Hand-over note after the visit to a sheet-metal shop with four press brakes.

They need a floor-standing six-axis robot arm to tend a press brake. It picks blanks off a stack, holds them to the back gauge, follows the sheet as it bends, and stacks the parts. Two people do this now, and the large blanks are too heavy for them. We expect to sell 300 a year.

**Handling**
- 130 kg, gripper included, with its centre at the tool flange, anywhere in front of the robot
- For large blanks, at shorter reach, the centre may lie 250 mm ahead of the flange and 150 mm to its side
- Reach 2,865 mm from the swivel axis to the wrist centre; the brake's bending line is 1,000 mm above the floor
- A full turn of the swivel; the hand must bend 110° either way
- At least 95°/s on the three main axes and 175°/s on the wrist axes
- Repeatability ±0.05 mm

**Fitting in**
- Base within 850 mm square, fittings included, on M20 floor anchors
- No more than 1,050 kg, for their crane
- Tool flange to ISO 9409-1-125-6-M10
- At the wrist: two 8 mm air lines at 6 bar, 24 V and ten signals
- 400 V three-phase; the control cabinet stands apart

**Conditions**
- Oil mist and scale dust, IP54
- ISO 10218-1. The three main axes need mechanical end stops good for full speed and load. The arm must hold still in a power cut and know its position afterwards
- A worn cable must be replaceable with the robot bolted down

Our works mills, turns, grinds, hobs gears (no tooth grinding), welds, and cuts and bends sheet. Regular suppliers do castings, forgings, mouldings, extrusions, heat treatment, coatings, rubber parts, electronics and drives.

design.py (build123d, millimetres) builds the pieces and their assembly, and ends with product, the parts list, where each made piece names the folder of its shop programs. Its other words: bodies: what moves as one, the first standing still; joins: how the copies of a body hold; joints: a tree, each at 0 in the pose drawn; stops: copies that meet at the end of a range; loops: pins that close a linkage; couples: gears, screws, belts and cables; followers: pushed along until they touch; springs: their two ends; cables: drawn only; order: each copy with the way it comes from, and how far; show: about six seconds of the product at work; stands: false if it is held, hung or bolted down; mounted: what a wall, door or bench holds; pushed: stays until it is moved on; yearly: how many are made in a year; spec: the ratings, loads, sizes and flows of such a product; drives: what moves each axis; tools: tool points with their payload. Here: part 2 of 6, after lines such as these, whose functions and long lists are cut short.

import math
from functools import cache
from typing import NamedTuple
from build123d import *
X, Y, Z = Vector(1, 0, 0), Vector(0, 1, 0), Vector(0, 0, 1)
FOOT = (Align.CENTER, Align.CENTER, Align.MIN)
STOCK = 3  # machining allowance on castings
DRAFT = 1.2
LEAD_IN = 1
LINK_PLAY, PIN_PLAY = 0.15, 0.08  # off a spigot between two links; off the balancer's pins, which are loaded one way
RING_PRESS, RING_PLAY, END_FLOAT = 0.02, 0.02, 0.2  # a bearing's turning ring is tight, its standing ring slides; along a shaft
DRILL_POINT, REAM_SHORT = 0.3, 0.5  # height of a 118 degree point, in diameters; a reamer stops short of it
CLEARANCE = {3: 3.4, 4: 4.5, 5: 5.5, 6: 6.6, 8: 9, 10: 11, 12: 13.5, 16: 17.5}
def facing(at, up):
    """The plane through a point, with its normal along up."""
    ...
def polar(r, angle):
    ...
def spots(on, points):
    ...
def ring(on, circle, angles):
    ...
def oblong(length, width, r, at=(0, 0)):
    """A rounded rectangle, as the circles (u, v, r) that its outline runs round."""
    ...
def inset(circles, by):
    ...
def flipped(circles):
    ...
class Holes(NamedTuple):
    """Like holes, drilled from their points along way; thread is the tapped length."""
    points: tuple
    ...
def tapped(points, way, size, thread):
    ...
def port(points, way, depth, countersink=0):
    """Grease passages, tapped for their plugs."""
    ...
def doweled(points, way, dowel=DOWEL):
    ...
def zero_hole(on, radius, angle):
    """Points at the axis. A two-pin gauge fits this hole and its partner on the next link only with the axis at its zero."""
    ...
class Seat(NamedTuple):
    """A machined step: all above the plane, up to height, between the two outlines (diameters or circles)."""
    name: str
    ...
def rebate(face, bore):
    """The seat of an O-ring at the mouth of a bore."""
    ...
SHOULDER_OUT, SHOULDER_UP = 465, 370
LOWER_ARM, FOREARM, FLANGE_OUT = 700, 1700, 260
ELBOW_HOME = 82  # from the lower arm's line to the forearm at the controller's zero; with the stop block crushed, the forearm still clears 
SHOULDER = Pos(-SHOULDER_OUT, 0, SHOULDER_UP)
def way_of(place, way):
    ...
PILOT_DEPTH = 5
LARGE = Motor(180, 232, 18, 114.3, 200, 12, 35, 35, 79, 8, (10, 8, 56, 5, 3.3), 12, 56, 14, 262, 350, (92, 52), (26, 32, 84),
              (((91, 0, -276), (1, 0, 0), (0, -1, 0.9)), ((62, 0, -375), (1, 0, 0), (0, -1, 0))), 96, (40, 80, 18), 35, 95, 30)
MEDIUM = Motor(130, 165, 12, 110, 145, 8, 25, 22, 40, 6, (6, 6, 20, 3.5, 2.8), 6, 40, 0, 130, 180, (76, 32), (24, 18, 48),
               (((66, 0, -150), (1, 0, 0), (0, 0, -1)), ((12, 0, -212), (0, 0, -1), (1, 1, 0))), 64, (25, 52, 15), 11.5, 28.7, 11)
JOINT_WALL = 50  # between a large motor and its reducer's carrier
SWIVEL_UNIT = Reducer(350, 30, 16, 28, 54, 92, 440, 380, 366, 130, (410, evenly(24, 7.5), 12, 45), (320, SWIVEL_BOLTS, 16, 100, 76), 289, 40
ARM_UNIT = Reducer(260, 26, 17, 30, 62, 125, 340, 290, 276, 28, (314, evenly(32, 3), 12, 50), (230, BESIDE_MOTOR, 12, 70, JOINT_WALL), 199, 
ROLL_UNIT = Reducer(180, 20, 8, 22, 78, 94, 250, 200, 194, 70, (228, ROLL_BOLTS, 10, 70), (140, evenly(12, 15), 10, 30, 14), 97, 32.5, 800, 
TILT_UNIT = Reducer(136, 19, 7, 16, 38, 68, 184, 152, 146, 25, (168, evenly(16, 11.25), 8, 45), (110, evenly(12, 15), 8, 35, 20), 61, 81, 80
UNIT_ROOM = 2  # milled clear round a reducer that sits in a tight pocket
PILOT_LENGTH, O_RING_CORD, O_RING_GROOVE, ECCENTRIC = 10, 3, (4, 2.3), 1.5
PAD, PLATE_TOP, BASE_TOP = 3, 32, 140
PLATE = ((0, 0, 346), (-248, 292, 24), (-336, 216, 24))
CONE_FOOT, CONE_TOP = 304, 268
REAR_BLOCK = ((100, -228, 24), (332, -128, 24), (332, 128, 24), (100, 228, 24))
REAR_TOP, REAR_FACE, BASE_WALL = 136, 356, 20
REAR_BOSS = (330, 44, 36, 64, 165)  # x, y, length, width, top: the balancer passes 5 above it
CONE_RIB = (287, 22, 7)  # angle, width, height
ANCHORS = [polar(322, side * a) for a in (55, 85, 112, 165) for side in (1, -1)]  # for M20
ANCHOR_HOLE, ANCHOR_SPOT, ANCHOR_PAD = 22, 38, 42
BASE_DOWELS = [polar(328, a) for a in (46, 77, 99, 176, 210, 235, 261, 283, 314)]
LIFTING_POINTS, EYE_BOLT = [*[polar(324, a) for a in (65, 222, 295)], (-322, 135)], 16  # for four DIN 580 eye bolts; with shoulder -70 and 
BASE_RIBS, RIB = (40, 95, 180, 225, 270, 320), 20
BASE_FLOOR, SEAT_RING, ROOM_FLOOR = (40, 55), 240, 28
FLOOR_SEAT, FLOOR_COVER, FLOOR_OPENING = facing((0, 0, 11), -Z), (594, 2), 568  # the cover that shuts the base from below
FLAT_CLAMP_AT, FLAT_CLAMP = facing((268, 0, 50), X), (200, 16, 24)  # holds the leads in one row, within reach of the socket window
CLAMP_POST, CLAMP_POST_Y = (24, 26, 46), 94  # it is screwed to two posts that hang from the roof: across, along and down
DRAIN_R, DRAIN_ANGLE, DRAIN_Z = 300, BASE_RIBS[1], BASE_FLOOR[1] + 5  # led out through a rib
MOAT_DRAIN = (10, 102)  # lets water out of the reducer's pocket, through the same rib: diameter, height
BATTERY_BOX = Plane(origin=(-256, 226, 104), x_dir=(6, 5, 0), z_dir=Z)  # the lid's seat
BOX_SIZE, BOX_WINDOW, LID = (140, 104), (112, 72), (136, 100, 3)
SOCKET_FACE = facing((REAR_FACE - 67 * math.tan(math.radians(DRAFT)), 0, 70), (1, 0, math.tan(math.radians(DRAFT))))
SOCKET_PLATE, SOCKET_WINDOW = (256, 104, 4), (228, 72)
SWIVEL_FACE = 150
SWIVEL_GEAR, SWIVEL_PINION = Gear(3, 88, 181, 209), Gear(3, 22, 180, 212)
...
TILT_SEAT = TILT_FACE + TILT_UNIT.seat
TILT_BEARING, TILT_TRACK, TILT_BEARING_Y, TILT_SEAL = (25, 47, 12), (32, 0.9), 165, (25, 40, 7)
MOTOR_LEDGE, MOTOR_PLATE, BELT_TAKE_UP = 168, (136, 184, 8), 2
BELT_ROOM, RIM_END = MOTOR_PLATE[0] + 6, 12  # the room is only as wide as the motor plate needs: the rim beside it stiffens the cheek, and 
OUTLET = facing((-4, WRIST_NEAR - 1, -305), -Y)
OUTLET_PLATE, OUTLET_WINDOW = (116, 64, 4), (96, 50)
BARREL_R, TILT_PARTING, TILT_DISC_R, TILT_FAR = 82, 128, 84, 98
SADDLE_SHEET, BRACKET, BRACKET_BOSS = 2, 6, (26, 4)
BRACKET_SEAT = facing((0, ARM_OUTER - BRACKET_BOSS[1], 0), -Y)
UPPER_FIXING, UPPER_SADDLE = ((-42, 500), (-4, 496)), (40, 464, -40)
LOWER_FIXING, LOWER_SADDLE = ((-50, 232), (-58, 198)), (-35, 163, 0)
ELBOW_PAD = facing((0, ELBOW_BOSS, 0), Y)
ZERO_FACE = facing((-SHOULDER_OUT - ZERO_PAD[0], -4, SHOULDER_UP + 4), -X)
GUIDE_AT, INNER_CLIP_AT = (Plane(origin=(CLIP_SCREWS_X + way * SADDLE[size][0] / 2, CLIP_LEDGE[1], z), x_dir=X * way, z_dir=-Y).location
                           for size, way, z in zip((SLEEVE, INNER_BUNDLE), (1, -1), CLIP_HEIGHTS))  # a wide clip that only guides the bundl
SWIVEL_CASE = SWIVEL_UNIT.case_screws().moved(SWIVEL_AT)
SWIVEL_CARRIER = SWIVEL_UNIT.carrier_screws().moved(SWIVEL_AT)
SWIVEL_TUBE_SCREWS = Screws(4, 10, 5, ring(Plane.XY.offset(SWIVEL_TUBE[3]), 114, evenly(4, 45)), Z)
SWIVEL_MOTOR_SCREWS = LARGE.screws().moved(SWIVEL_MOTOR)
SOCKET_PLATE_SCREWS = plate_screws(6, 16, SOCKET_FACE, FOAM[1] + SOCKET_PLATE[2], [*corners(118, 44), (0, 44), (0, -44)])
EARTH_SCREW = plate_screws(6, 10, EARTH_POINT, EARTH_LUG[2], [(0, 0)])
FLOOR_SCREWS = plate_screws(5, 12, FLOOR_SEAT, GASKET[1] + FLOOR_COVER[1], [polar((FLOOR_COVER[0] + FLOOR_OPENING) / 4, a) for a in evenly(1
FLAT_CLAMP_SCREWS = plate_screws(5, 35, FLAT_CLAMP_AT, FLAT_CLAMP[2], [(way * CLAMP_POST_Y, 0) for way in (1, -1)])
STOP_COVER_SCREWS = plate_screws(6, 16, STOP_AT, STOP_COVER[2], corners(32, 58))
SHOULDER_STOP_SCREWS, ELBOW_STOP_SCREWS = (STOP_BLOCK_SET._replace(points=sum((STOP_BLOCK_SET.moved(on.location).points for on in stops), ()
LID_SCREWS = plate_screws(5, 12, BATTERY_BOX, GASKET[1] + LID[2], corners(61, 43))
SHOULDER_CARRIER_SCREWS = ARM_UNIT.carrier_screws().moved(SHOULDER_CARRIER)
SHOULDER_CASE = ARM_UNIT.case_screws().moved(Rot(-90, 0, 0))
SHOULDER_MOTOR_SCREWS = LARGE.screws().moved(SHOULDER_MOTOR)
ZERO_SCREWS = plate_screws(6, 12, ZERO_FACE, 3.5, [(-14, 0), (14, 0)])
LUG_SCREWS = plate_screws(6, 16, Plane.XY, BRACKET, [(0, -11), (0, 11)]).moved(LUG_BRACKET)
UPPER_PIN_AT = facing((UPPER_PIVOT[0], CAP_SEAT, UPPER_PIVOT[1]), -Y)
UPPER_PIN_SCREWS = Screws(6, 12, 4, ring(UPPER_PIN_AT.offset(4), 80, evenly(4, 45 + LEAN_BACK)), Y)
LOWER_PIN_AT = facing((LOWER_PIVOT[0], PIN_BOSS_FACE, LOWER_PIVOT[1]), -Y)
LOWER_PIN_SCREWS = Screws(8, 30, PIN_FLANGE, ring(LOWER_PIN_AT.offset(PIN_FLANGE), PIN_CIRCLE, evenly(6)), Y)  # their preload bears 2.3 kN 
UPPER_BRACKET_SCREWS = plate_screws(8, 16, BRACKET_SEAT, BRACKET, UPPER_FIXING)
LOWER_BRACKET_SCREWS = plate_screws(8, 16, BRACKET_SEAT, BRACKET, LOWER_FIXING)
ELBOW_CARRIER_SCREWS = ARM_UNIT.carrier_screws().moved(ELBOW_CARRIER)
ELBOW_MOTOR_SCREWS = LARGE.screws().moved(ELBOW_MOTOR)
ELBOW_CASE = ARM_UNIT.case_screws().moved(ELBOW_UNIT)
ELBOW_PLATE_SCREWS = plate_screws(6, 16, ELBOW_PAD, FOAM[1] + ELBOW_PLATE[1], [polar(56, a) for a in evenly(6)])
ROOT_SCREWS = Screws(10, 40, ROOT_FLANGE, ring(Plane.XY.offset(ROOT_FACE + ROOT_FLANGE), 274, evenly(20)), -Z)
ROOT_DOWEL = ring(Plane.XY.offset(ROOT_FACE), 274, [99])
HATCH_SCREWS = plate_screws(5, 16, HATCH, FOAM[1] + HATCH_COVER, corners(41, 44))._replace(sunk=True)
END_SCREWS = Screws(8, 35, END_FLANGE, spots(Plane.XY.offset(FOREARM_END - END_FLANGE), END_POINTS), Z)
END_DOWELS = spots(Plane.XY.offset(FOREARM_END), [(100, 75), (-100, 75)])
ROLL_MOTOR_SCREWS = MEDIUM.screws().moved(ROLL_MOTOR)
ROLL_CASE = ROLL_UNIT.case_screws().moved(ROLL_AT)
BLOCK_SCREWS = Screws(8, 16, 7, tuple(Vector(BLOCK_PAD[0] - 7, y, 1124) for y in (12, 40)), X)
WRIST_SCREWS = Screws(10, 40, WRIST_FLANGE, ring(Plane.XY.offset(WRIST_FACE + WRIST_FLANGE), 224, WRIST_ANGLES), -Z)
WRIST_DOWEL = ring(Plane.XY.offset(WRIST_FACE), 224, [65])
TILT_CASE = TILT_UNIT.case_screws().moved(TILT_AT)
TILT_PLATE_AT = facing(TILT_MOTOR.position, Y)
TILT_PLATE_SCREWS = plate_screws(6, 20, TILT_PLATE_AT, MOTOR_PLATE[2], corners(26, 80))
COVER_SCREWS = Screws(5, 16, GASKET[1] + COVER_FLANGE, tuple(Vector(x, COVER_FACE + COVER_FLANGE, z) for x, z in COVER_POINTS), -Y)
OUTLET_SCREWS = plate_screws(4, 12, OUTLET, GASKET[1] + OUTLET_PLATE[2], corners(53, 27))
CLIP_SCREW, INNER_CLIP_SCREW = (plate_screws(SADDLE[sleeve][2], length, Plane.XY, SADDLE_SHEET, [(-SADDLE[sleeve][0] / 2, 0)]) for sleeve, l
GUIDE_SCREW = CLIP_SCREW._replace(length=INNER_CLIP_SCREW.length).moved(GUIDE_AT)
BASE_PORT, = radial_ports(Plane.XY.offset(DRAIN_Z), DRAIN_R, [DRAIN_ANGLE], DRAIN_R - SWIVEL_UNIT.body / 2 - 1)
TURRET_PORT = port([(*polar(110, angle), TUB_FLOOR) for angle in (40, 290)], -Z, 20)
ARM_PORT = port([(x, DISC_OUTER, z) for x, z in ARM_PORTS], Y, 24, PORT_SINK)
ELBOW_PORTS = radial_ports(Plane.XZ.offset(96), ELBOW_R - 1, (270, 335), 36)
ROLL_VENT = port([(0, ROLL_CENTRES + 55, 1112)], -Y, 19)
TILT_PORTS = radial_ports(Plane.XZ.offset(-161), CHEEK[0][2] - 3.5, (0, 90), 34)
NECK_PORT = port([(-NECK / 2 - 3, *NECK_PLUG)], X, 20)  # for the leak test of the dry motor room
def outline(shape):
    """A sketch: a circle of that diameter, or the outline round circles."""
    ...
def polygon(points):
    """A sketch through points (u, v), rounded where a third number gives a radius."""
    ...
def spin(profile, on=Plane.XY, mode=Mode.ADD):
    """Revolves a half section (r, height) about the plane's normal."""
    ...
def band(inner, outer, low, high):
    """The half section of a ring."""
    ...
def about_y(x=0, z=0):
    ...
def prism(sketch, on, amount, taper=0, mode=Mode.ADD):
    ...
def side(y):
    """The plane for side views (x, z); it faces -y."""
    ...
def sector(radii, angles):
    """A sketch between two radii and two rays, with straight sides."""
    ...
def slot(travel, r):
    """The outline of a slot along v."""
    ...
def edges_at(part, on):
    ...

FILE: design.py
def drill(*sets):
    """Drills, taps and reams the sets of holes."""
    tools = []
    for holes in sets:
        r, thread = holes.d / 2, min(holes.thread, holes.depth)
        mouth = [(0, 1), (holes.size / 2, 1), (holes.size / 2, -thread), (r, -thread)] if thread else [(0, 1), (r, 1)]
        if holes.countersink:
            mouth[1:2] = [(holes.countersink / 2 + 1, 1), (mouth[1][0], mouth[1][0] - holes.countersink / 2)]
        with BuildPart() as bit:
            floor = -holes.depth - REAM_SHORT * holes.reamed
            spin([*mouth, (r, floor), (0, floor - DRILL_POINT * holes.d)])
        tools += [facing(p, -holes.way).location * bit.part for p in holes.points]
    add(tools, mode=Mode.SUBTRACT)


def machine(seats):
    """Cuts the steps, with a lead-in on each bore and spigot."""
    tools = []
    for seat in seats:
        with BuildPart() as cut:
            r, inner, top = seat.outer, seat.inner, seat.height
            if seat.fit == "bore":
                spin([(0, 0), (r / 2, 0), (r / 2, top - LEAD_IN), (r / 2 + LEAD_IN + 0.1, top + 0.1), (0, top + 0.1)])
            elif seat.fit == "spigot":
                spin([(inner / 2, 0), (r / 2, 0), (r / 2, top + 0.1), (inner / 2 - LEAD_IN - 0.1, top + 0.1), (inner / 2, top - LEAD_IN)])
            else:
                prism(outline(r), Plane.XY, top)
                if inner:
                    prism(outline(inner), Plane.XY, top, mode=Mode.SUBTRACT)
        tools.append(seat.on.location * cut.part)
    add(tools, mode=Mode.SUBTRACT)


def machined(body, rooms, seats, holes):
    """A casting: its body less what the cores leave, then milled and drilled."""
    with BuildPart() as part:
        add(body)
        for room in rooms:
            add(room, mode=Mode.SUBTRACT)
        machine(seats)
        drill(*holes)
    return part.part


def stop_seat(on):
    """Under a stop block; the same cut faces the abutment behind it."""
    return Seat("seat of a stop block", on, oblong(STOP_BLOCK[0] + 24, STOP_BLOCK[1] + 12, 11, (0, -6)), STOP_BLOCK[2] + 1)


def abutment(stops, root):
    """Stands between the backs of two stop blocks, with a pad under each; root is how far it reaches below their seats."""
    on, (width, length, height) = stops[0], STOP_BLOCK
    outward = [math.copysign(1, at.x_dir.dot(at.origin - other.origin)) for at, other in zip(stops, stops[::-1])]
    backs = [on.to_local_coords(at.from_local_coords((out * u, length / 2 - 2, 0))) for at, out in zip(stops, outward) for u in ABUTMENT]
    middle = sum(backs, Vector()) / len(backs)
    plan = polygon([(p.X, p.Y, 2) for p in sorted(backs, key=lambda p: math.atan2(p.Y - middle.Y, p.X - middle.X))])
    prism(plan, on.offset(height - 2), 2 - height - root, -DRAFT)
    for at in stops:
        prism(outline(oblong(width + 4, length + 4, 4)), at.offset(2), -2 - root, -DRAFT)


# ---------------------------------------------------------------- Base

SWIVEL_SEAT = SWIVEL_FACE - SWIVEL_UNIT.seat
BASE_SEATS = [
    *[Seat("foot pad", facing((x, y, 0), -Z), ANCHOR_PAD + 4, STOCK + 1) for x, y in ANCHORS],
    Seat("seat of the floor cover", FLOOR_SEAT, FLOOR_COVER[0] + 2, FLOOR_SEAT.origin.Z - PAD + 1),
    Seat("seat of the cable tube", facing((0, 0, SWIVEL_TUBE[4]), -Z), SWIVEL_TUBE[2] + 4, STOCK),
    Seat("bore for the cable tube", facing((0, 0, BASE_FLOOR[1] + 1), -Z), SWIVEL_TUBE[1], BASE_FLOOR[1] + 1 - SWIVEL_TUBE[4], fit="bore"),
    rebate(facing((0, 0, SWIVEL_TUBE[4]), -Z), SWIVEL_TUBE[1]),
    Seat("seat of the reducer", facing((0, 0, SWIVEL_SEAT), Z), SWIVEL_UNIT.flange + 4, STOCK + 1),
    Seat("pilot of the reducer", facing((0, 0, SWIVEL_SEAT - PILOT_LENGTH - 2), Z), SWIVEL_UNIT.pilot, PILOT_LENGTH + 2, fit="bore"),
    *[Seat("spot face for an anchor", facing((x, y, PLATE_TOP - 2), Z), ANCHOR_SPOT, 15) for x, y in ANCHORS],
    Seat("seat of the battery lid", BATTERY_BOX, oblong(BOX_SIZE[0] + 8, BOX_SIZE[1] + 4, 12), STOCK + 1),
    *[Seat("spot face for an eye bolt", facing((x, y, PLATE_TOP - 2), Z), ANCHOR_SPOT, 15) for x, y in LIFTING_POINTS],
    Seat("seat of the stop's cover", STOP_AT, oblong(STOP_COVER[0] + 2, STOP_COVER[1] + 2, 12), BASE_TOP + 1 - STOP_SEAT),
    *[Seat("pocket for a crush tube", STOP_AT.offset(-SLOT_DEPTH), oblong(TUBE_POCKET, CRUSH_TUBE[2], 10, (0, way * (SLOT_END + CRUSH_TUBE[2] / 2))), SLOT_DEPTH) for way in STOP_SIDES],
    Seat("neck of the T-slot", STOP_AT.offset(-SLOT_DEPTH), slot(SLOT_END + 12, STOP_PIN[0] / 2 + STOP_PLAY), SLOT_DEPTH),
    Seat("foot of the T-slot", STOP_AT.offset(-SLOT_DEPTH), slot(SLOT_END + 30, STOP_SHOE[0] / 2 + STOP_PLAY), STOP_SHOE[2] + STOP_PLAY),
]
BASE_CLAMPING = Holes(spots(Plane.XY.offset(PLATE_TOP), BASE_DOWELS), -Z, 10, PLATE_TOP)
BASE_HOLES = [BASE_CLAMPING, Holes(spots(Plane.XY.offset(PLATE_TOP - 1), ANCHORS), -Z, ANCHOR_HOLE, PLATE_TOP), SWIVEL_CASE.tapped(), SWIVEL_TUBE_SCREWS.tapped(),
              SOCKET_PLATE_SCREWS.tapped(), EARTH_SCREW.tapped(), LID_SCREWS.tapped(), BASE_PORT, FLOOR_SCREWS.tapped(), FLAT_CLAMP_SCREWS.tapped(), STOP_COVER_SCREWS.tapped(),
              tapped(spots(Plane.XY.offset(PLATE_TOP - 2), LIFTING_POINTS), -Z, EYE_BOLT, PLATE_TOP),
              Holes((STOP_AT.from_local_coords((-18, 196, STOP_DRAIN / 2 + 1 - SLOT_DEPTH)),), -Y, STOP_DRAIN, 56),  # lets water out of the T-slot
              Holes((Vector(*SWIVEL_ZERO[:2], BASE_TOP),), -Z, SWIVEL_ZERO[2], 12, reamed=True),
              Holes(ring(Plane.XY.offset(MOAT_DRAIN[1]), 2 * DRAIN_R, [DRAIN_ANGLE]), BASE_PORT.way, MOAT_DRAIN[0], DRAIN_R - SWIVEL_UNIT.flange / 2 - 2)]


@cache
def base_body():
    parting = Plane.XY.offset(PAD)
    with BuildPart() as part:
        prism(outline(PLATE), parting, PLATE_TOP - PAD, DRAFT)
        fillet(edges_at(part, Plane.XY.offset(PLATE_TOP)), 5)
        spin([(0, PAD), (CONE_FOOT + 10, PAD), (CONE_FOOT + 10, PLATE_TOP - 1), (CONE_FOOT, PLATE_TOP + 3, 10), (CONE_TOP, BASE_TOP, 6), (0, BASE_TOP)])
        with BuildPart() as rear:
            prism(outline(REAR_BLOCK), parting, REAR_TOP - PAD, DRAFT)
            fillet(edges_at(rear, Plane.XY.offset(REAR_TOP)), 7)
        with BuildPart() as boss:
            x, y, length, width, top = REAR_BOSS
            prism(outline(oblong(length, width, 16, (x, y))), Plane.XY.offset(REAR_TOP - 4), top - REAR_TOP + 4, 14)
            fillet(edges_at(boss, Plane.XY.offset(top)), 5)
        with BuildPart() as rib:
            angle, width, height = CONE_RIB
            slope = [(CONE_TOP - 12, PLATE_TOP - 2), (CONE_FOOT + height + 1, PLATE_TOP - 2), (CONE_TOP + height - 3, BASE_TOP - 3), (CONE_TOP - 12, BASE_TOP - 3)]
            prism(polygon(slope), Plane(Rot(0, 0, angle) * side(width / 2).location), width)
            fillet([e for e in rib.edges() if e.length > BASE_TOP - PLATE_TOP + 2], height - 1)
        prism(outline(oblong(BOX_SIZE[0] + 4, BOX_SIZE[1], 14)), BATTERY_BOX.offset(PAD - BATTERY_BOX.origin.Z), BATTERY_BOX.origin.Z - PAD + STOCK, DRAFT)
        prism(outline(oblong(30, 30, 5, (DRAIN_R - 13.8, 0))), Plane(Rot(0, 0, DRAIN_ANGLE) * Pos(0, 0, PAD)), MOAT_DRAIN[1] + 14 - PAD, DRAFT)
        for x, y in ANCHORS:
            prism(outline(ANCHOR_PAD), facing((x, y, PAD), -Z), PAD + STOCK, 5)
        seat, pilot = SWIVEL_UNIT.flange / 2 + 3, SWIVEL_UNIT.pilot / 2 - STOCK
        spin([(0, BASE_FLOOR[1]), (pilot - 1.2, BASE_FLOOR[1], 3), (pilot, SWIVEL_SEAT + STOCK), (seat, SWIVEL_SEAT + STOCK), (seat + 1.5, BASE_TOP + 1), (0, BASE_TOP + 1)], mode=Mode.SUBTRACT)
        tube_pockets = [oblong(TUBE_POCKET - 4 * STOCK, CRUSH_TUBE[2] - 4 * STOCK, 8, (0, way * (SLOT_END + CRUSH_TUBE[2] / 2))) for way in STOP_SIDES]
        for pocket in (slot(SLOT_END + 20, 13), *tube_pockets):
            prism(outline(pocket), STOP_AT.offset(STOCK - SLOT_DEPTH), SLOT_DEPTH + 10, -2, Mode.SUBTRACT)
    return part.part


@cache
def base_room():
    """The ribbed underside, with the socket and battery rooms."""
    low = PAD - 1
    with BuildPart() as part:
        spin([(0, low), (FLOOR_OPENING / 2, low), (281, 30), (255, 110, 5), (SEAT_RING, 110, 5), (SEAT_RING, 66, 6), (203, 66, 6), (203, BASE_FLOOR[0], 6), (0, BASE_FLOOR[0])])
        for angle in BASE_RIBS:
            with Locations(Rot(0, 0, angle) * Pos(210, 0, FLOOR_SEAT.origin.Z + 3)):
                Box(200, RIB, BASE_TOP, align=FOOT, mode=Mode.SUBTRACT)
        with BuildPart() as rear:
            prism(outline(inset(REAR_BLOCK, BASE_WALL)), Plane.XY.offset(ROOM_FLOOR), REAR_TOP - BASE_WALL - ROOM_FLOOR)
            Cylinder(250, BASE_TOP, align=FOOT, mode=Mode.SUBTRACT)
        prism(outline(oblong(TUBE_POCKET + 2 * SLOT_WALL + 40, 400, 16, (-20, 0))), STOP_AT, -SLOT_DEPTH - SLOT_WALL, mode=Mode.SUBTRACT)
        across, along, down = CLAMP_POST
        for y in (CLAMP_POST_Y, -CLAMP_POST_Y):
            prism(outline(oblong(along, across, 3, (FLAT_CLAMP_AT.origin.X - STOP_R - along / 2, y))), STOP_AT, -SLOT_DEPTH - SLOT_WALL - down, mode=Mode.SUBTRACT)
        prism(outline(oblong(*SOCKET_WINDOW, 12)), SOCKET_FACE.offset(-30), 31)
        prism(outline(oblong(*BOX_WINDOW, 12)), BATTERY_BOX.offset(STOCK + 1), ROOM_FLOOR - BATTERY_BOX.origin.Z - STOCK - 1)
        prism(outline(oblong(60, 70, 12, (0, -55))), BATTERY_BOX.offset(ROOM_FLOOR - BATTERY_BOX.origin.Z), 40)
        spin(band(0, SWIVEL_TUBE[1] - 2 * STOCK, BASE_FLOOR[0] - 1, BASE_FLOOR[1] + 1))
    return part.part


def make_base():
    return machined(base_body(), [base_room()], BASE_SEATS, BASE_HOLES)


# ---------------------------------------------------------------- Turret


def joint_seats(carrier, motor, spigot):
    """The seats on both sides of the wall between a large motor and its reducer."""
    out, seal = way_of(motor, -Z), PILOT_DEPTH + INPUT_SEAL[2] + 3
    return [Seat("spigot of the carrier", facing(carrier.position, -out), ARM_UNIT.face, spigot, fit="bore"),
            Seat("face for the motor", facing(motor.position, out), ARM_UNIT.face - 2, STOCK + 1),
            LARGE.pilot_seat(motor), LARGE.seal_seat(motor),
            Seat("seat of the lip seal", facing(motor.position - out * seal, out), INPUT_SEAL[1], seal - PILOT_DEPTH, fit="bore")]


def joint_room(carrier):
    """The grease room and the input gear's way through that wall."""
    spin([(0, -4), (94, -4), (88, 18, 8), (33, 26), (31, JOINT_WALL + STOCK + 1), (0, JOINT_WALL + STOCK + 1)], Plane(carrier))


CHEEK_FLOOR = -15

TURRET_SEATS = [
    Seat("underside", facing((0, 0, TURRET_BOTTOM), -Z), 2 * SKIRT + 130, STOCK + 1),
    *[Seat("flank of the stop's lug", facing((-STOP_R - 10, way * (STOP_LUG[2] / 2 + 10), FLANK_TOP), -Z), oblong(60, 20, 9), FLANK_TOP + 1 - STOP_LUG_BOTTOM) for way in STOP_SIDES],
    Seat("spigot of the swivel carrier", facing((0, 0, SWIVEL_FACE), -Z), SWIVEL_UNIT.face, SWIVEL_FACE - TURRET_BOTTOM, fit="bore"),
    Seat("face round the bearing", facing((0, 0, SWIVEL_BEARING_Z), -Z), SWIVEL_BEARING[1] + 24, STOCK + 1),
    Seat("seat of the centre gear's bearing", facing((0, 0, SWIVEL_BEARING_Z + SWIVEL_BEARING[2] + GEAR_FLOAT), -Z), SWIVEL_BEARING[1] + RING_PLAY, SWIVEL_BEARING[2] + GEAR_FLOAT, fit="bore"),
    Seat("relief over the inner ring", facing((0, 0, SWIVEL_SEAL_Z - 1), -Z), SWIVEL_BEARING[1] - 10, 2),
    Seat("seat of the tube's seal", facing((0, 0, SWIVEL_SEAL_Z + SWIVEL_SEAL[2]), -Z), SWIVEL_SEAL[1], SWIVEL_SEAL[2] + 1, fit="bore"),
    Seat("seat of the boot's cuff", facing((0, 0, CENTRE_TOP + 1), -Z), CENTRE_HOLE, CENTRE_TOP + 2 - SWIVEL_SEAL_Z - SWIVEL_SEAL[2]),
    Seat("face for the swivel motor", Plane(SWIVEL_MOTOR * Rot(180, 0, 0)), oblong(LARGE.square + 10, LARGE.square + 10, 36), STOCK + 1),
    LARGE.pilot_seat(SWIVEL_MOTOR),
    LARGE.seal_seat(SWIVEL_MOTOR),
    *SWIVEL_CARRIER.counterbores(8),
    Seat("floor of the cheek", facing((-SHOULDER_OUT, CHEEK_FLOOR, SHOULDER_UP), -Y), ARM_UNIT.face + 24, STOCK + 1),
    *joint_seats(SHOULDER_CARRIER, SHOULDER_MOTOR, -CHEEK_FLOOR),
    *map(stop_seat, SHOULDER_STOPS),
    Seat("face of the pin boss", LOWER_PIN_AT, PIN_BOSS + 4, STOCK + 1),
    Seat("bore for the lower pin", LOWER_PIN_AT.offset(-PIN_STEM[1] - 1), PIN_STEM[0], PIN_STEM[1] + 1, fit="bore"),
]
# Drain and tie holes, which also take the fixture's screws
TURRET_UPRIGHT = Holes(spots(Plane.XY.offset(TUB_FLOOR), [(-246, 92), (-266, 86), (-194, -9), (-194, 9)]), -Z, 10, TUB_FLOOR - TURRET_BOTTOM)
TURRET_ACROSS = Holes(tuple(Vector(x, LUG_Y[0], z) for x, z in ((120, 305), (20, 335), (-90, 385), (-190, 425), (LUG_HOLE[0] - SHOULDER_OUT, LUG_HOLE[1] + SHOULDER_UP))), Y, 10, 50)
CHEEK_DRAINS = Holes(ring(facing((-SHOULDER_OUT, CHEEK_FLOOR, SHOULDER_UP), -Y), 312, (90, 145, 200, 270)), Y, 10, JOINT_WALL + STOCK - CHEEK_FLOOR + 1)
TURRET_HOLES = [TURRET_UPRIGHT, TURRET_PORT, TURRET_ACROSS, CHEEK_DRAINS, SWIVEL_CARRIER.through(), SWIVEL_MOTOR_SCREWS.tapped(), SHOULDER_CARRIER_SCREWS.through(), SHOULDER_MOTOR_SCREWS.tapped(),
                ZERO_SCREWS.tapped(), LUG_SCREWS.tapped(), tapped([TURRET_ACROSS.points[-1] + Vector(-16, 0, -9)], Y, 6, 8), Holes(TURRET_ACROSS.points[-1:], Y, 22, 8), Holes(TURRET_ACROSS.points[-1:], Y, LUG_REAMED, 50, reamed=True),
                Holes((Vector(*SWIVEL_ZERO[:2], TUB_FLOOR),), -Z, SWIVEL_ZERO[2], TUB_FLOOR - STOP_LUG_BOTTOM + 1, reamed=True), ARM_UNIT.dowel_hole(SHOULDER_CARRIER), SHOULDER_STOP_SCREWS.tapped(), LOWER_PIN_SCREWS.tapped()]


@cache
def turret_body():
    parting, bottom, axis = Plane.XY.offset(TURRET_PARTING), TURRET_BOTTOM - STOCK, about_y(-SHOULDER_OUT, SHOULDER_UP)
    cheek_side = lambda y: Plane(SHOULDER * side(y).location)
    far, pad = JOINT_WALL + STOCK, SWIVEL_MOTOR.position
    with BuildPart() as part:
        prism(outline(TUB_PLAN), parting, HAUNCH[1][1] - 1 - TURRET_PARTING, DRAFT)
        prism(outline(TUB_PLAN), parting, bottom - TURRET_PARTING, DRAFT)
        spin([(0, bottom), (SKIRT - 0.7, bottom), (SKIRT, TURRET_PARTING), (SKIRT - 0.3, 184, 50), (TUB - 4, 232), (0, 232)])
        prism(outline(oblong(LARGE.square + 8, LARGE.square + 8, 36)), Plane(Pos(0, 0, TURRET_PARTING - pad.Z) * SWIVEL_MOTOR), 16, 30)
        spin(NOSE_UNDERSIDE, mode=Mode.SUBTRACT)
        with BuildPart(mode=Mode.SUBTRACT):
            prism(outline(inset(TUB_PLAN, TUB_WALL + 1)), Plane.XY.offset(TUB_RIM), TUB_FLOOR - TUB_RIM, 3)
            prism(outline(2 * CHEEK_R), Plane.YZ.shift_origin((0, 0, TUB_RIM)).offset(-SHOULDER_OUT), -CHEEK_R, mode=Mode.SUBTRACT)
            prism(outline(4 * SHOULDER_OUT), Plane.XY.offset(TUB_RIM), TUB_RIM)
            prism(polygon(HAUNCH), side(SPINE_Y[0] + 12), TUB, mode=Mode.SUBTRACT)
            prism(polygon(NOOK), Plane.XY, TUB_RIM, mode=Mode.SUBTRACT)
        prism(polygon(SILL), side(SILL_Y), SILL_Y - SPINE_Y[0] - 14)
        spin([(0, TUB_FLOOR), (92, TUB_FLOOR), (88, 244, 6), (66, CENTRE_TOP, 4), (0, CENTRE_TOP)])
        inner, outer, thickness = STOP_LUG
        prism(outline(oblong(outer - inner, thickness + 2 * STOCK, 4, (-(inner + outer) / 2, 0))), Plane.XY.offset(STOP_LUG_BOTTOM), TURRET_PARTING + 10 - STOP_LUG_BOTTOM, -DRAFT)
        prism(outline(oblong(LARGE.square + 8, LARGE.square + 8, 36)), Plane(Pos(0, 0, TURRET_PARTING - pad.Z) * SWIVEL_MOTOR * Rot(180, 0, 0)), pad.Z + STOCK - TURRET_PARTING, DRAFT)
        for web, (near, back) in ((SPINE, SPINE_Y), (FAR_WEB, FAR_WEB_Y)):
            with BuildPart() as rib:
                (root, foot), top = web[-1], web[-2][1] + 1
                lean = (top - foot) * math.tan(math.radians(DRAFT))
                prism(polygon(web), side(back + 1), back - near + 2)
                prism(polygon([(near, foot), (back, foot), (back - lean, top), (near + lean, top)]), Plane.YZ.offset(root), 600, mode=Mode.INTERSECT)
                fillet([e for f in rib.faces().sort_by(SortBy.AREA)[-2:] for e in f.edges() if e.center().Z > TUB_RIM and e.center().X > root + 1], 4)
        prism(polygon(COLLAR), side(FAR_WEB_Y[1] - 12), FAR_WEB_Y[1] - SPINE_Y[0] - 24)
        spin([(0, FAR_WEB_Y[0] + 12), (HARNESS_BOSS[0] / 2 + 3, FAR_WEB_Y[0] + 12), (HARNESS_BOSS[0] / 2, HARNESS_BOSS[1], 4), (0, HARNESS_BOSS[1])], about_y(*HARNESS_HOLE[:2]))
        prism(outline(CENTRE_HOLE + 12), Plane.XY.offset(CENTRE_TOP), 160, -DRAFT, Mode.SUBTRACT)
        abutment(SHOULDER_STOPS, SHOULDER_STOP_ROOT)
        spin([(0, CHEEK_NEAR), (CHEEK_R, CHEEK_NEAR, 4), (CHEEK_R, -8, 8), (CHEEK_FAR_R, 2, 8), (CHEEK_FAR_R - 1, far, 6), (0, far)], axis)
        for angle in CHEEK_RIBS:
            with BuildPart() as rib:
                with Locations(SHOULDER * Rot(0, angle, 0) * Pos(-168, 16, 0)):
                    Box(56, 68, 30)
                fillet(rib.edges(), 6)
        out, near, back, height = ZERO_PAD
        prism(outline(oblong(back - near, height, 3, (-(near + back) / 2 - 4, 0))), ZERO_FACE, -40)
        prism(polygon(LUG), cheek_side(LUG_Y[1]), LUG_Y[1] - LUG_Y[0])
        spin([(0, STOCK), (PIN_BOSS / 2, STOCK, 3), (PIN_BOSS / 2, -56, 6), (0, -56)], LOWER_PIN_AT)
        x, y, relief, top = KEEL_RELIEF
        spin([(0, TURRET_PARTING), (relief / 2 + 2, TURRET_PARTING), (relief / 2, top, 20), (0, top)], facing((x, y, 0), Z), Mode.SUBTRACT)
    return part.part


@cache
def turret_rooms():
    """The gear chamber, and the cheek's recess for the shoulder reducer."""
    bottom, pinion = TURRET_BOTTOM - STOCK - 1, SWIVEL_MOTOR.position
    with BuildPart() as chamber:
        roof, seat, bore = SWIVEL_BEARING_Z - 1.5, SWIVEL_BEARING[1] / 2 - STOCK, SWIVEL_SEAL[1] / 2 - 5
        step, grip = SWIVEL_SEAL_Z + SWIVEL_SEAL[2] - STOCK, CENTRE_HOLE / 2 - STOCK
        spin([(0, bottom), (SWIVEL_GEAR.tip + 6, bottom), (SWIVEL_GEAR.tip + 5, roof + 2, 3), (seat + 14, roof + 2), (seat + 13, roof), (seat, roof), (seat, roof + 14), (bore, roof + 14),
              (bore, step), (grip, step), (grip, CENTRE_TOP + 2), (0, CENTRE_TOP + 2)])
        spin([(0, 160), (50, 160, 8), (72, 185, 10), (72, 225, 10), (54, 243), (54, pinion.Z + STOCK + 1), (0, pinion.Z + STOCK + 1)], facing((pinion.X, pinion.Y, 0), Z))
        with BuildPart() as relief:  # thins the root of the nose
            prism(outline(NOSE_RELIEF), Plane.XY.offset(168), roof - 168)
            with Locations(SWIVEL_CARRIER.points):
                Cylinder(19, 2 * TUB_RIM, mode=Mode.SUBTRACT)
            prism(outline(oblong(60, 60, 14, (-208, 0))), Plane.XY, TUB_RIM, mode=Mode.SUBTRACT)  # a wall round the drain holes
    with BuildPart() as recess:
        r, spigot = ARM_UNIT.flange / 2 + 4, ARM_UNIT.face / 2 - STOCK
        spin([(0, CHEEK_NEAR - 5), (r, CHEEK_NEAR - 5), (r, CHEEK_FLOOR, 3), (spigot + 14, CHEEK_FLOOR), (spigot + 12, CHEEK_FLOOR - 2), (spigot, CHEEK_FLOOR - 2), (spigot, -STOCK), (0, -STOCK)], about_y(-SHOULDER_OUT, SHOULDER_UP))
        joint_room(SHOULDER_CARRIER)
    with BuildPart() as sight:
        spin(band(0, SIGHT_HOLE[2], -110, SILL_Y + 2), about_y(*SIGHT_HOLE[:2]))
    with BuildPart() as harness:
        r, near, far = HARNESS_HOLE[2] / 2, FAR_WEB_Y[0] - 1, HARNESS_BOSS[1] + 1
        spin([(0, near), (r + 6, near), (r, near + 14, 20), (r, far), (0, far)], about_y(*HARNESS_HOLE[:2]))
    return chamber.part, recess.part, sight.part, harness.part


def make_turret():
    return machined(turret_body(), turret_rooms(), TURRET_SEATS, TURRET_HOLES)


# ---------------------------------------------------------------- Lower arm

SHOULDER_SEAT = -ARM_UNIT.seat
PIN_HOLES = [Seat("bore in the ear", UPPER_PIN_AT.offset(CAP_SEAT - SLOT_Y - 2), EAR_BORE, SLOT_Y + 2 - CAP_SEAT, fit="bore"),
             Seat("spot face for the spacer", UPPER_PIN_AT.offset(CAP_SEAT - SPACER_FACE), EAR_BORE - 1, 3),
             Seat("bore for the pin's end", UPPER_PIN_AT.offset(CAP_SEAT - PIN_END[1] - 2), PIN_END[0], PIN_END[1] + 2 - SPACER_FACE)]
ARM_SEATS = [
    Seat("seat of the shoulder reducer", facing((0, SHOULDER_SEAT, 0), Y), ARM_UNIT.flange + 6, STOCK + 1),
    Seat("pilot of the shoulder reducer", facing((0, SHOULDER_SEAT - PILOT_LENGTH - 2, 0), Y), ARM_UNIT.pilot, PILOT_LENGTH + 2, fit="bore"),
    Seat("inner face of the head", facing((0, HEAD_INNER, LOWER_ARM), Y), 2 * HEAD_R - 10, STOCK + 1),
    *joint_seats(ELBOW_CARRIER, ELBOW_MOTOR, HEAD_INNER - ELBOW_FACE),
    Seat("seat of the pin's cap", UPPER_PIN_AT, CAP_RECESS - 10, STOCK + 1),
    *PIN_HOLES,
    *map(stop_seat, ELBOW_STOPS),
    *[Seat("boss for a bracket", facing(p, -Y), BRACKET_BOSS[0] + 6, STOCK + 1) for p in spots(BRACKET_SEAT, UPPER_FIXING + LOWER_FIXING)],
]
ARM_HOLES = [ARM_PORT, SHOULDER_CASE.tapped(), ELBOW_CARRIER_SCREWS.through(), ELBOW_MOTOR_SCREWS.tapped(), UPPER_PIN_SCREWS.tapped(), UPPER_BRACKET_SCREWS.tapped(2), LOWER_BRACKET_SCREWS.tapped(2),
             ARM_UNIT.dowel_hole(ELBOW_CARRIER), ELBOW_STOP_SCREWS.tapped(), zero_hole(Plane(Pos(0, 0, LOWER_ARM) * side(-200).location), HEAD_R, ELBOW_ZERO),
             Holes((Vector(ARM_LUG[0], ARM_LUG_Y[0], ARM_LUG[1]),), Y, ARM_LUG_HOLE, ARM_LUG_Y[1] - ARM_LUG_Y[0] + 1, reamed=True)]


def arm_front(wall=0):
    """The arm as seen from the front (y, z): its crowned outer face and its swept inner face."""
    outer, inner = [(y + wall, z) for y, z in ARM_OUTER_LINE], [(y - wall, z) for y, z in ARM_INNER_LINE]
    with BuildSketch(Plane.YZ) as sketch:
        with BuildLine():
            Spline(*outer, tangents=[(0, 1), (0.65, 1)])
            Polyline(outer[-1], (inner[-1][0], outer[-1][1]), inner[-1])
            Spline(*inner, tangents=[(0, 1), (0, 1)])
            Polyline(inner[0], (inner[0][0], -EAR_R), (outer[0][0], -EAR_R), outer[0])
        make_face()
    return sketch.sketch


@cache
def arm_body():
    parting, raw_seat = side(ARM_PARTING), SHOULDER_SEAT + STOCK
    with BuildPart() as shank:
        prism(outline(ARM_SIDE), parting, ARM_PARTING - ARM_OUTER + 10, DRAFT)
        prism(outline(ARM_SIDE), parting, ARM_PARTING - DISC_INNER, DRAFT)
        extrude(arm_front(), 400, both=True, mode=Mode.INTERSECT)
        outer = [f for f in shank.faces() if f.normal_at().Y < -0.9]
        fillet([e for f in outer for e in f.edges() if sum(e in g.edges() for g in outer) == 1], 10)
        prism(polygon(EAR_BLEND), side(DISC_OUTER), DISC_OUTER - ARM_INNER_LINE[0][0], DRAFT)
        # The ear's boss sweeps back into the disc
        prism(polygon(EAR_SWEEP), Plane.XY.offset(-EAR_R), 250, mode=Mode.SUBTRACT)
    with BuildPart() as part:
        add(shank.part)
        spin([(0, DISC_OUTER), (DISC_R, DISC_OUTER, 4), (DISC_R - 2.5, DISC_INNER, 4), (ARM_UNIT.flange / 2 + 1, DISC_INNER), (ARM_UNIT.flange / 2, raw_seat), (0, raw_seat)], about_y())
        spin([(0, DISC_OUTER), (HEAD_R - 6, DISC_OUTER), (HEAD_R - 7, HEAD_INNER + 2), (0, HEAD_INNER + 2)], about_y(0, LOWER_ARM))
        prism(outline(((*ARM_LUG, 26), (*polar(168, FORWARD_DOG - 7), 20), (-110, -125, 20))), side(ARM_LUG_Y[1]), ARM_LUG_Y[1] - ARM_LUG_Y[0])
        prism(outline(BACK_DOG), Plane(Rot(0, -BACK_DOG_ANGLE, 0) * side(ARM_LUG_Y[1]).location), 56, -DRAFT)
        abutment(ELBOW_STOPS, 4)
        for point in spots(BRACKET_SEAT, UPPER_FIXING + LOWER_FIXING):
            prism(outline(BRACKET_BOSS[0] + 4), facing(point + Y * 8, -Y), 10, 12)
        pocket, floor = ARM_UNIT.pilot / 2 - STOCK, DISC_OUTER + 18
        spin([(0, floor), (pocket - 2.6, floor, 14), (pocket, raw_seat + 1), (0, raw_seat + 1)], about_y(), Mode.SUBTRACT)
        floor = ELBOW_MOTOR.position.Y - STOCK
        spin([(0, floor), (MOTOR_RECESS / 2 - 1.5, floor, 3), (MOTOR_RECESS / 2 + 1.5, ARM_OUTER - 10), (0, ARM_OUTER - 10)], about_y(0, LOWER_ARM), Mode.SUBTRACT)
        spin([(0, STOCK), (CAP_RECESS / 2 - 2, STOCK, 2), (CAP_RECESS / 2 + 1, 20), (0, 20)], UPPER_PIN_AT, Mode.SUBTRACT)
    return part.part


@cache
def arm_rooms():
    """The balancer's slot with the hollow of the shank, and the elbow's grease room."""
    (x, z), (valve_y, valve_z, valve_d) = UPPER_PIVOT, VALVE_HOLE
    with BuildPart() as way_in:
        roof = Vector(x, z) + Vector(polar(SLOT_LENGTH, SLOT_ROOF))
        prism(outline(((x, z, SLOT_R), (x, -200, SLOT_R), (roof.X, -200, SLOT_R), (roof.X, roof.Y, SLOT_R))), side(DISC_OUTER), DISC_OUTER - SLOT_Y)
        fillet(edges_at(way_in, side(SLOT_Y)) + edges_at(way_in, side(DISC_OUTER)), SLOT_FILLET)
        spin(band(0, EAR_BORE - 3, SPACER_FACE - 2, DISC_OUTER), about_y(x, z), Mode.SUBTRACT)
    with BuildPart() as hollow:
        for room in (ARM_ROOM, SLOT_ROOM):
            prism(outline(room), side(DISC_INNER), DISC_INNER - ARM_OUTER)
        extrude(arm_front(ARM_WALL), 400, both=True, mode=Mode.INTERSECT)
        for on in ELBOW_STOPS:
            prism(outline(oblong(STOP_BLOCK[0], STOP_BLOCK[1], 14, (0, 26))), on, -26, mode=Mode.SUBTRACT)
        add(way_in.part)
        along, length, width = ROOF_WINDOW
        prism(outline(oblong(length, width, width / 2 - 1, (along, 0))), Plane(Pos(x, (SLOT_Y + DISC_OUTER) / 2, z) * Rot(0, -SLOT_ROOF, 0)), SLOT_R + 2 * ARM_WALL)
        with BuildPart() as root:  # lightens the ear's root, round the pin's boss
            (_, (x0, y0), (x1, y1, _), *_), floor = EAR_SWEEP, valve_y + valve_d / 2 + ARM_WALL
            prism(outline(((x, z, EAR_R - ARM_WALL - 2), (-128, 170, 20))), side(floor), floor - y0 + ARM_WALL + 2)
            prism(polygon([(x0 + 20, y0), (x1 + 20, y1), (0, y1), (0, y0)]), Plane.XY.offset(-EAR_R), 400, mode=Mode.INTERSECT)
            spin(band(0, PIN_END[0] + 26, floor - 1, y0), about_y(x, z), Mode.SUBTRACT)
            spin(band(0, ARM_UNIT.pilot + 22, floor - 1, y0), about_y(), Mode.SUBTRACT)
    with BuildPart() as valve:
        spin(band(0, valve_d, *VALVE_WAY), facing((0, valve_y, valve_z), X))
    with BuildPart() as grease:
        spigot = ARM_UNIT.face / 2 - STOCK
        spin([(0, -STOCK), (spigot, -STOCK), (spigot, -20), (0, -20)], Plane(ELBOW_CARRIER))
        joint_room(ELBOW_CARRIER)
    return hollow.part, valve.part, grease.part


def make_lower_arm():
    return machined(arm_body(), arm_rooms(), ARM_SEATS, ARM_HOLES)


# ---------------------------------------------------------------- Elbow housing

ELBOW_SEATS = [
    Seat("seat of the elbow reducer", facing((0, ELBOW_SEAT, 0), -Y), 2 * ELBOW_R + 2, STOCK + 1),
    Seat("pilot of the elbow reducer", facing((0, ELBOW_SEAT + PILOT_LENGTH + 2, 0), -Y), ARM_UNIT.pilot, PILOT_LENGTH + 2, fit="bore"),
    Seat("face for the forearm", facing((0, 0, ROOT_FACE), Z), 2 * ROOT_R + 4, STOCK + 1),
    Seat("bore for the forearm's spigot", facing((0, 0, ROOT_FACE - ROOT_SPIGOT[1] - 2), Z), ROOT_SPIGOT[0], ROOT_SPIGOT[1] + 2, fit="bore"),
]
ELBOW_HOLES = [ELBOW_CASE.tapped(), ROOT_SCREWS.tapped(), ELBOW_PLATE_SCREWS.tapped(), *ELBOW_PORTS, doweled(ROOT_DOWEL, -Z), zero_hole(side(ELBOW_SEAT + 13), ELBOW_R - 1, ELBOW_ZERO - ELBOW_HOME)]


@cache
def elbow_body():
    seat, far, flat = ELBOW_SEAT - STOCK, ELBOW_BOSS, ELBOW_SEAT + 4
    with BuildPart() as part:
        spin(ELBOW_NECK)
        prism(polygon([(flat, -100), (flat, 182, 3), (-170, 186), (-170, -100)]), Plane.YZ.offset(-200), 400, mode=Mode.SUBTRACT)
        prism(polygon([(ELBOW_FAR, -100), (ELBOW_FAR, 66), (170, 130), (170, -100)]), Plane.YZ.offset(-200), 400, mode=Mode.SUBTRACT)
        spin([(0, seat), (ELBOW_R - 2, seat), (ELBOW_R + 1, 0), (ELBOW_R - 1, 50, 90), (104, 124, 50), (ELBOW_PLATE[0] / 2 + 3, ELBOW_FAR + 1), (ELBOW_PLATE[0] / 2 + 2, far), (0, far)], about_y())
        with BuildPart() as shoulders:
            prism(outline(((-134, 70, 24), (134, 70, 24), (112, 178, 24), (-120, 178, 24))), side(0), -flat - 1, 4)
            fillet(edges_at(shoulders, side(flat + 1)), 10)
        for x in (-76, 78):
            prism(outline(oblong(20 if x < 0 else 38, 50, 5, (x, 178))), side(flat + 6), 9, 10)
        prism(sector(ELBOW_DOG_R, ELBOW_DOG), side(ELBOW_DOG_Y[1]), ELBOW_DOG_Y[1] - ELBOW_DOG_Y[0])
    return part.part


@cache
def elbow_rooms():
    """The reducer's grease room, and the cable room behind it."""
    pocket, floor, seat = ARM_UNIT.pilot / 2 - STOCK, ELBOW_SEAT + 78, ELBOW_SEAT - STOCK - 1
    with BuildPart() as grease:
        spin([(0, seat), (pocket, seat), (pocket - 2, floor, 10), (0, floor)], about_y())
    with BuildPart() as room:
        opening = ROOT_SPIGOT[0] / 2 - STOCK
        spin([(0, 0), (142, 0), (149, 100, 100), (140, 168, 14), (opening, 180), (opening, ROOT_FACE + STOCK + 1), (0, ROOT_FACE + STOCK + 1)])
        spin([(0, floor), (ELBOW_R - 13, floor), (ELBOW_R - 13, 45, 80), (99, 112, 50), (50, ELBOW_FAR - 9), (0, ELBOW_FAR - 9)], about_y())
        Box(400, 2 * (ELBOW_FAR - 12), 600, mode=Mode.INTERSECT)
        spin([(0, seat), (ELBOW_R + 1, seat), (ELBOW_R + 1, seat + 40), (pocket + ELBOW_WALL, seat + 55), (pocket + ELBOW_WALL, floor + ELBOW_WALL, 18), (0, floor + ELBOW_WALL)], about_y(), Mode.SUBTRACT)
        spin(band(0, ELBOW_WINDOW, -40, STOCK + 1), ELBOW_PAD)
    return grease.part, room.part


def make_elbow_housing():
    return machined(elbow_body(), elbow_rooms(), ELBOW_SEATS, ELBOW_HOLES)


# ---------------------------------------------------------------- Forearm

FOREARM_SEATS = [
    Seat("end of the spigot", facing((0, 0, ROOT_FACE - ROOT_SPIGOT[1]), -Z), ROOT_SPIGOT[0] + 12, STOCK + 1),
    Seat("root face and spigot", facing((0, 0, ROOT_FACE), -Z), 2 * ROOT_R + 4, ROOT_SPIGOT[1], ROOT_SPIGOT[0] - LINK_PLAY, "spigot"),
    Seat("back of the root flange", facing((0, 0, ROOT_FACE + ROOT_FLANGE), Z), 2 * ROOT_R + 4, 6, 2 * ROOT_R - 46, "behind"),
    Seat("face for the roll housing", facing((0, 0, FOREARM_END), Z), inset(END_PLAN, -2), STOCK + 1),
    Seat("back of the end flange", facing((0, 0, FOREARM_END - END_FLANGE), -Z), flipped(inset(END_PLAN, -2)), 6, flipped(inset(END_PLAN, 19)), "behind"),
]
FOREARM_HOLES = [Holes(tuple(p - Z * ROOT_FLANGE for p in ROOT_SCREWS.points), Z, CLEARANCE[ROOT_SCREWS.size], ROOT_FLANGE + 1),
                 Holes(tuple(p + Z * END_FLANGE for p in END_SCREWS.points), -Z, CLEARANCE[END_SCREWS.size], END_FLANGE + 1),
                 doweled(END_DOWELS, -Z), doweled(ROOT_DOWEL, Z), HATCH_SCREWS.tapped(), GUIDE_SCREW.tapped(), INNER_CLIP_SCREW.moved(INNER_CLIP_AT).tapped(),
                 tapped([(top, 0, z) for z, top in FOREARM_BOSSES], -X, 8, 14)]


def forearm_tube(wall, low, high):
    line = [(r - (WAIST_WALL if wall and z in WAIST else wall), z) for r, z in TUBE_LINE]
    with BuildSketch(Plane.XZ) as section:
        with BuildLine():
            Spline(*line)
            Polyline(line[-1], (line[-1][0], high), (0, high), (0, low), (line[0][0] - wall * 0.8, low), line[0])
        make_face()
    revolve(section.sketch, Axis.Z)

def forearm_bulge(wall, high):
    """The swelling round the roll motor."""
    start, toe, knee, corner, _ = BULGE_LINE
    with BuildPart() as bulge:
        waist = WAIST_WALL if wall else 0
        line = [(start[0], start[1] + 2 * waist), (toe[0] - waist, toe[1] + waist / 2), (knee[0] - wall, knee[1] + wall / 2, 46 - wall), (corner[0] - wall, high), (0, high)]
        half, lean = BULGE_WIDTH / 2 - wall, 0 if wall else 200 * math.tan(math.radians(DRAFT))
        prism(polygon(line), Plane.YZ.offset(-BULGE_WIDTH), 2 * BULGE_WIDTH)
        prism(polygon([(-half, 0), (half, 0), (half - lean, 200), (lean - half, 200)]), Plane.XY, high + 1, mode=Mode.INTERSECT)
        fillet([e for e in bulge.edges() if abs(e.center().X) > 1 and toe[1] + wall < e.center().Z < high - 1 and e.center().Y > 1], BULGE_R - wall)
        prism(polygon([(waist - 40, start[1]), (40 - waist, start[1]), (BULGE_WIDTH / 2 + 8 - waist, knee[1] - 60), (BULGE_WIDTH / 2 + 8, high + 9), (-BULGE_WIDTH / 2 - 8, high + 9), (waist - BULGE_WIDTH / 2 - 8, knee[1] - 60)]),
              side(-1), -200, DRAFT, Mode.INTERSECT)
    add(bulge.part)


@cache
def forearm_body():
    root, end, back = ROOT_FACE - STOCK, FOREARM_END + STOCK, FOREARM_END - END_FLANGE - 2
    with BuildPart() as part:
        forearm_tube(0, ROOT_FACE, FOREARM_END)
        prism(outline(oblong(HATCH_SIZE[0] + 6, HATCH_SIZE[1] + 6, HATCH_SIZE[0] / 2 + 2)), HATCH.offset(-50), 50, 3)
        fillet([e for e in part.edges(Select.LAST) if e.geom_type == GeomType.BSPLINE and HATCH.origin.Y + 1 < e.center().Y < -50], HATCH_BLEND)
        spigot, top = ROOT_SPIGOT[0] / 2 + STOCK, ROOT_FACE + ROOT_FLANGE + 2
        spin([(0, root - ROOT_SPIGOT[1]), (spigot, root - ROOT_SPIGOT[1]), (spigot, root), (ROOT_R, root), (ROOT_R, top), (ROOT_R - 25, top, 3), (ROOT_R - 30, top + 14), (0, top + 14)])
        forearm_bulge(0, FOREARM_END)
        prism(outline(END_PLAN), Plane.XY.offset(back), end - back)
        width, height, z, angle = TYPE_PAD
        prism(outline(oblong(width + 8, height + 8, 8)), facing((*polar(80, angle), z), polar(1, angle)), 10.5, 24)
        width, low, high = LOGO_PAD
        rise = math.degrees(math.atan2(TUBE_LINE[1][0] - TUBE_LINE[3][0], TUBE_LINE[3][1] - TUBE_LINE[1][1]))
        prism(outline(oblong(width + 8, high - low + 8, 10)), facing((0, -90, (low + high) / 2), (0, -1, math.tan(math.radians(rise)))), 13.5, 16)
        for z, top in FOREARM_BOSSES:
            prism(outline(34), facing((top - 30, 0, z), X), 30, 10)
    return part.part


@cache
def forearm_room():
    """The cable way, the roll motor's room and the hatch."""
    with BuildPart() as part:
        forearm_tube(FOREARM_WALL, ROOT_FACE + 10, FOREARM_END + STOCK + 1)
        spin(band(0, ROOT_SPIGOT[0] - 18, ROOT_FACE - ROOT_SPIGOT[1] - STOCK - 1, ROOT_FACE + 12))
        forearm_bulge(FOREARM_WALL, FOREARM_END + STOCK + 1)
        prism(outline(oblong(*HATCH_WINDOW, HATCH_WINDOW[0] / 2 - 1)), HATCH.offset(STOCK + 1), -50)
        (edge, face, thickness), (low, high) = CLIP_LEDGE, CLIP_HEIGHTS
        prism(outline(oblong(80, high - low + 28, 6, (edge - 40, (low + high) / 2))), side(face + thickness), thickness, mode=Mode.SUBTRACT)
    return part.part


def make_forearm():
    return machined(forearm_body(), [forearm_room()], FOREARM_SEATS, FOREARM_HOLES)


# ---------------------------------------------------------------- Roll housing

ROLL_FLOOR = ROLL_BEARING_Z + ROLL_BEARING[2] - 1
ROLL_SEATS = [
    Seat("face for the forearm and the motor", facing((0, 0, FOREARM_END), -Z), flipped(inset(END_PLAN, -3)), STOCK + 1),
    MEDIUM.pilot_seat(ROLL_MOTOR),
    MEDIUM.seal_seat(ROLL_MOTOR),
    Seat("seat of the lip seal", facing((0, 0, FOREARM_END + ROLL_SEAL[2] + 1), -Z), ROLL_SEAL[1], ROLL_SEAL[2] + 1, fit="bore"),
    Seat("seat of the roll reducer", facing((0, 0, ROLL_SEAT), Z), ROLL_UNIT.flange + 40, STOCK + 1),
    Seat("pilot of the roll reducer", facing((0, 0, ROLL_FACE - ROLL_UNIT.length - 2), Z), ROLL_UNIT.pilot, ROLL_UNIT.length - ROLL_UNIT.seat + 2, fit="bore"),
    Seat("floor of the gear chamber", facing((0, 0, ROLL_FLOOR), Z), 2 * ROLL_GEAR.tip + 6, STOCK + 1),
    Seat("seat of the centre gear's bearing", facing((0, 0, ROLL_BEARING_Z - GEAR_FLOAT), Z), ROLL_BEARING[1] + RING_PLAY, ROLL_FLOOR + GEAR_FLOAT - ROLL_BEARING_Z, fit="bore"),
    Seat("relief under the inner ring", facing((0, 0, ROLL_BEARING_Z - GEAR_FLOAT - 1), Z), ROLL_BEARING[1] - 8, 2),
]
ROLL_TIES = Holes(spots(Plane.XY.offset(ROLL_PARTING), [(-131, -13), (-131, 74)]), -Z, 9, ROLL_PARTING - FOREARM_END)  # for cable ties
ROLL_HOLES = [ROLL_TIES, END_SCREWS.tapped(), doweled(END_DOWELS, Z), ROLL_MOTOR_SCREWS.tapped(), ROLL_CASE.tapped(2), BLOCK_SCREWS.tapped(), ROLL_VENT,
              tapped([(SENSOR_PAD[0], y, 1086) for y in (-26, 0, 60)], X, 6, 10), zero_hole(Plane.XY.offset(ROLL_SEAT - 12), *ROLL_ZERO)]


def zero_pad(low, height):
    radius, angle = ROLL_ZERO
    prism(outline(oblong(22, 30, 4, (radius - 11, 0))), Plane(Rot(0, 0, angle) * Pos(0, 0, low)), height)


@cache
def roll_body():
    parting, low = Plane.XY.offset(ROLL_PARTING), FOREARM_END - STOCK
    with BuildPart() as part:
        spin([(0, low), *ROLL_DRUM, (0, ROLL_SEAT + STOCK)])
        prism(outline(inset(END_PLAN, -0.6)), parting, low - ROLL_PARTING, DRAFT)
        spin([(0, ROLL_PARTING - 1), (56, ROLL_PARTING - 1), (53, ROLL_SEAT - 4, 10), (0, ROLL_SEAT - 4)], facing((0, ROLL_CENTRES, 0), Z))
        face, near, far = SENSOR_PAD
        prism(outline(oblong(60, far - near, 6, (face + 30, (near + far) / 2))), parting, FOREARM_END + 1 - ROLL_PARTING, DRAFT)
        face, near, far, z = BLOCK_PAD
        prism(outline(oblong(50, far - near, 4, (face + 25, (near + far) / 2))), Plane.XY.offset(z), ROLL_SEAT - 1 - z)
        zero_pad(ROLL_SEAT - 24, 23)
    return part.part


@cache
def roll_room():
    """The gear chamber with the pinion's pocket."""
    low, top, gear, pilot = FOREARM_END - STOCK - 1, ROLL_SEAT + STOCK + 1, ROLL_GEAR.tip + 4, ROLL_UNIT.pilot / 2 - STOCK
    with BuildPart() as part:
        step, seat = ROLL_FACE - ROLL_UNIT.length + 1, ROLL_BEARING[1] / 2 - STOCK
        spin([(0, low), (29, low), (29, ROLL_BEARING_Z + 2), (seat, ROLL_BEARING_Z + 2), (seat, ROLL_FLOOR + 2), (gear, ROLL_FLOOR + 2), (gear, step), (pilot, step), (pilot, top), (0, top)])
        spin([(0, low), (ROLL_PINION.tip + 8, low), (ROLL_PINION.tip + 7, step), (0, step)], facing((0, ROLL_CENTRES, 0), Z))
    return part.part


def make_roll_housing():
    return machined(roll_body(), [roll_room()], ROLL_SEATS, ROLL_HOLES)


# ---------------------------------------------------------------- Wrist housing and its cover

SEAL_FACE = TILT_BEARING_Y + TILT_BEARING[2] + TILT_SEAL[2]
RIM_HEAD, RIM_CORNER, _ = inset(RIM_PLAN, RIM_END)
BELT_ROOM_PLAN = ((0, RIM_HEAD[2] - BELT_ROOM / 2, BELT_ROOM / 2), *[(way * (BELT_ROOM / 2 - RIM_CORNER[2]), *RIM_CORNER[1:]) for way in (-1, 1)])
CHEEK_PORTS = port(ring(side(SEAL_FACE - 2), 108, (30, 150)), -Y, SEAL_FACE - TILT_BEARING_Y)  # they take the fixture's screws, and later drain the grease
WRIST_SEATS = [
    Seat("face for the roll plate", facing((0, 0, WRIST_BOTTOM), -Z), 2 * WRIST_FLANGE_R + 4, STOCK + 1),
    Seat("bore for the plate's spigot", facing((0, 0, WRIST_BOTTOM + WRIST_SPIGOT[1] + 2), -Z), WRIST_SPIGOT[0], WRIST_SPIGOT[1] + 2, fit="bore"),
    Seat("back of the flange", facing((0, 0, WRIST_BOTTOM + WRIST_FLANGE), Z), 2 * WRIST_FLANGE_R + 4, 6, 2 * WRIST_FLANGE_R - 48, "behind"),
    Seat("recess for the tilt reducer's flange", facing((0, TILT_SEAT, 0), -Y), TILT_UNIT.flange + UNIT_ROOM, TILT_SEAT - DRUM_LIP + 1),
    Seat("pilot of the tilt reducer", facing((0, TILT_SEAT + PILOT_LENGTH + 2, 0), -Y), TILT_UNIT.pilot, PILOT_LENGTH + 2, fit="bore"),
    Seat("room for the tilt reducer's body", facing((0, TILT_BEARING_Y, 0), -Y), TILT_UNIT.body + 2 * UNIT_ROOM, TILT_BEARING_Y - TILT_SEAT - PILOT_LENGTH - 2),
    Seat("face round the input bearing", facing((0, TILT_BEARING_Y, 0), -Y), TILT_BEARING[1] + 29, STOCK + 1),
    Seat("seat of the input bearing", facing((0, TILT_BEARING_Y + TILT_BEARING[2], 0), -Y), TILT_BEARING[1] + RING_PLAY, TILT_BEARING[2], fit="bore"),
    Seat("pad for the outlet plate", OUTLET, oblong(OUTLET_PLATE[0] + 8, OUTLET_PLATE[1] + 8, 8), STOCK + 1),
    Seat("rim of the cheek", facing((0, CHEEK_RIM, 0), Y), flipped(inset(RIM_PLAN, -2)), STOCK + 1),
    Seat("ledge for the motor plate", TILT_PLATE_AT, oblong(MOTOR_PLATE[0] + 4, MOTOR_PLATE[1] + 2 * BELT_TAKE_UP + 2, 46), STOCK + 1),
    Seat("face round the lip seal", facing((0, SEAL_FACE, 0), Y), 70, STOCK + 1),
    Seat("seat of the lip seal", facing((0, SEAL_FACE - TILT_SEAL[2] - 1, 0), Y), TILT_SEAL[1], TILT_SEAL[2] + 1, fit="bore"),
]
WRIST_HOLES = [Holes(tuple(p - Z * (FOREARM + WRIST_FLANGE) for p in WRIST_SCREWS.points), Z, CLEARANCE[WRIST_SCREWS.size], WRIST_FLANGE + 1),
               TILT_CASE.tapped(), TILT_PLATE_SCREWS.tapped(3), COVER_SCREWS.tapped(), CHEEK_PORTS, OUTLET_SCREWS.tapped(), NECK_PORT, *TILT_PORTS,
               doweled([p - Z * FOREARM for p in WRIST_DOWEL], Z), zero_hole(Plane.XY.offset(WRIST_BOTTOM + WRIST_FLANGE / 2), *ROLL_ZERO), zero_hole(side(TILT_SEAT + 8), DRUM_R + 1, 0)]


def wrist_gap(wall=0, end=CHAMFER_END):
    """Cuts away what the tilting body sweeps; the two chamfers reach across to end."""
    x, z = WRIST_CHAMFER
    top, drop = WRIST_TOP - wall, (z - WRIST_TOP) / 45
    prism(polygon([(-120, top), (TILT_FAR + 4 + wall, top, 6), (CHEEK_INNER + wall, -15, 40), (CHEEK_INNER + wall, 130), (-120, 130)]), Plane.YZ.offset(-130), 260, mode=Mode.SUBTRACT)
    for way in (1, -1):
        slope = Plane(origin=(way * x, 0, top), x_dir=Y, z_dir=(way, 0, drop))
        prism(polygon([(-140, 0), (end, 0, CHEEK_ROOT_R), (end, way * 60), (-140, way * 60)]), slope.offset(-1), 80, mode=Mode.SUBTRACT)
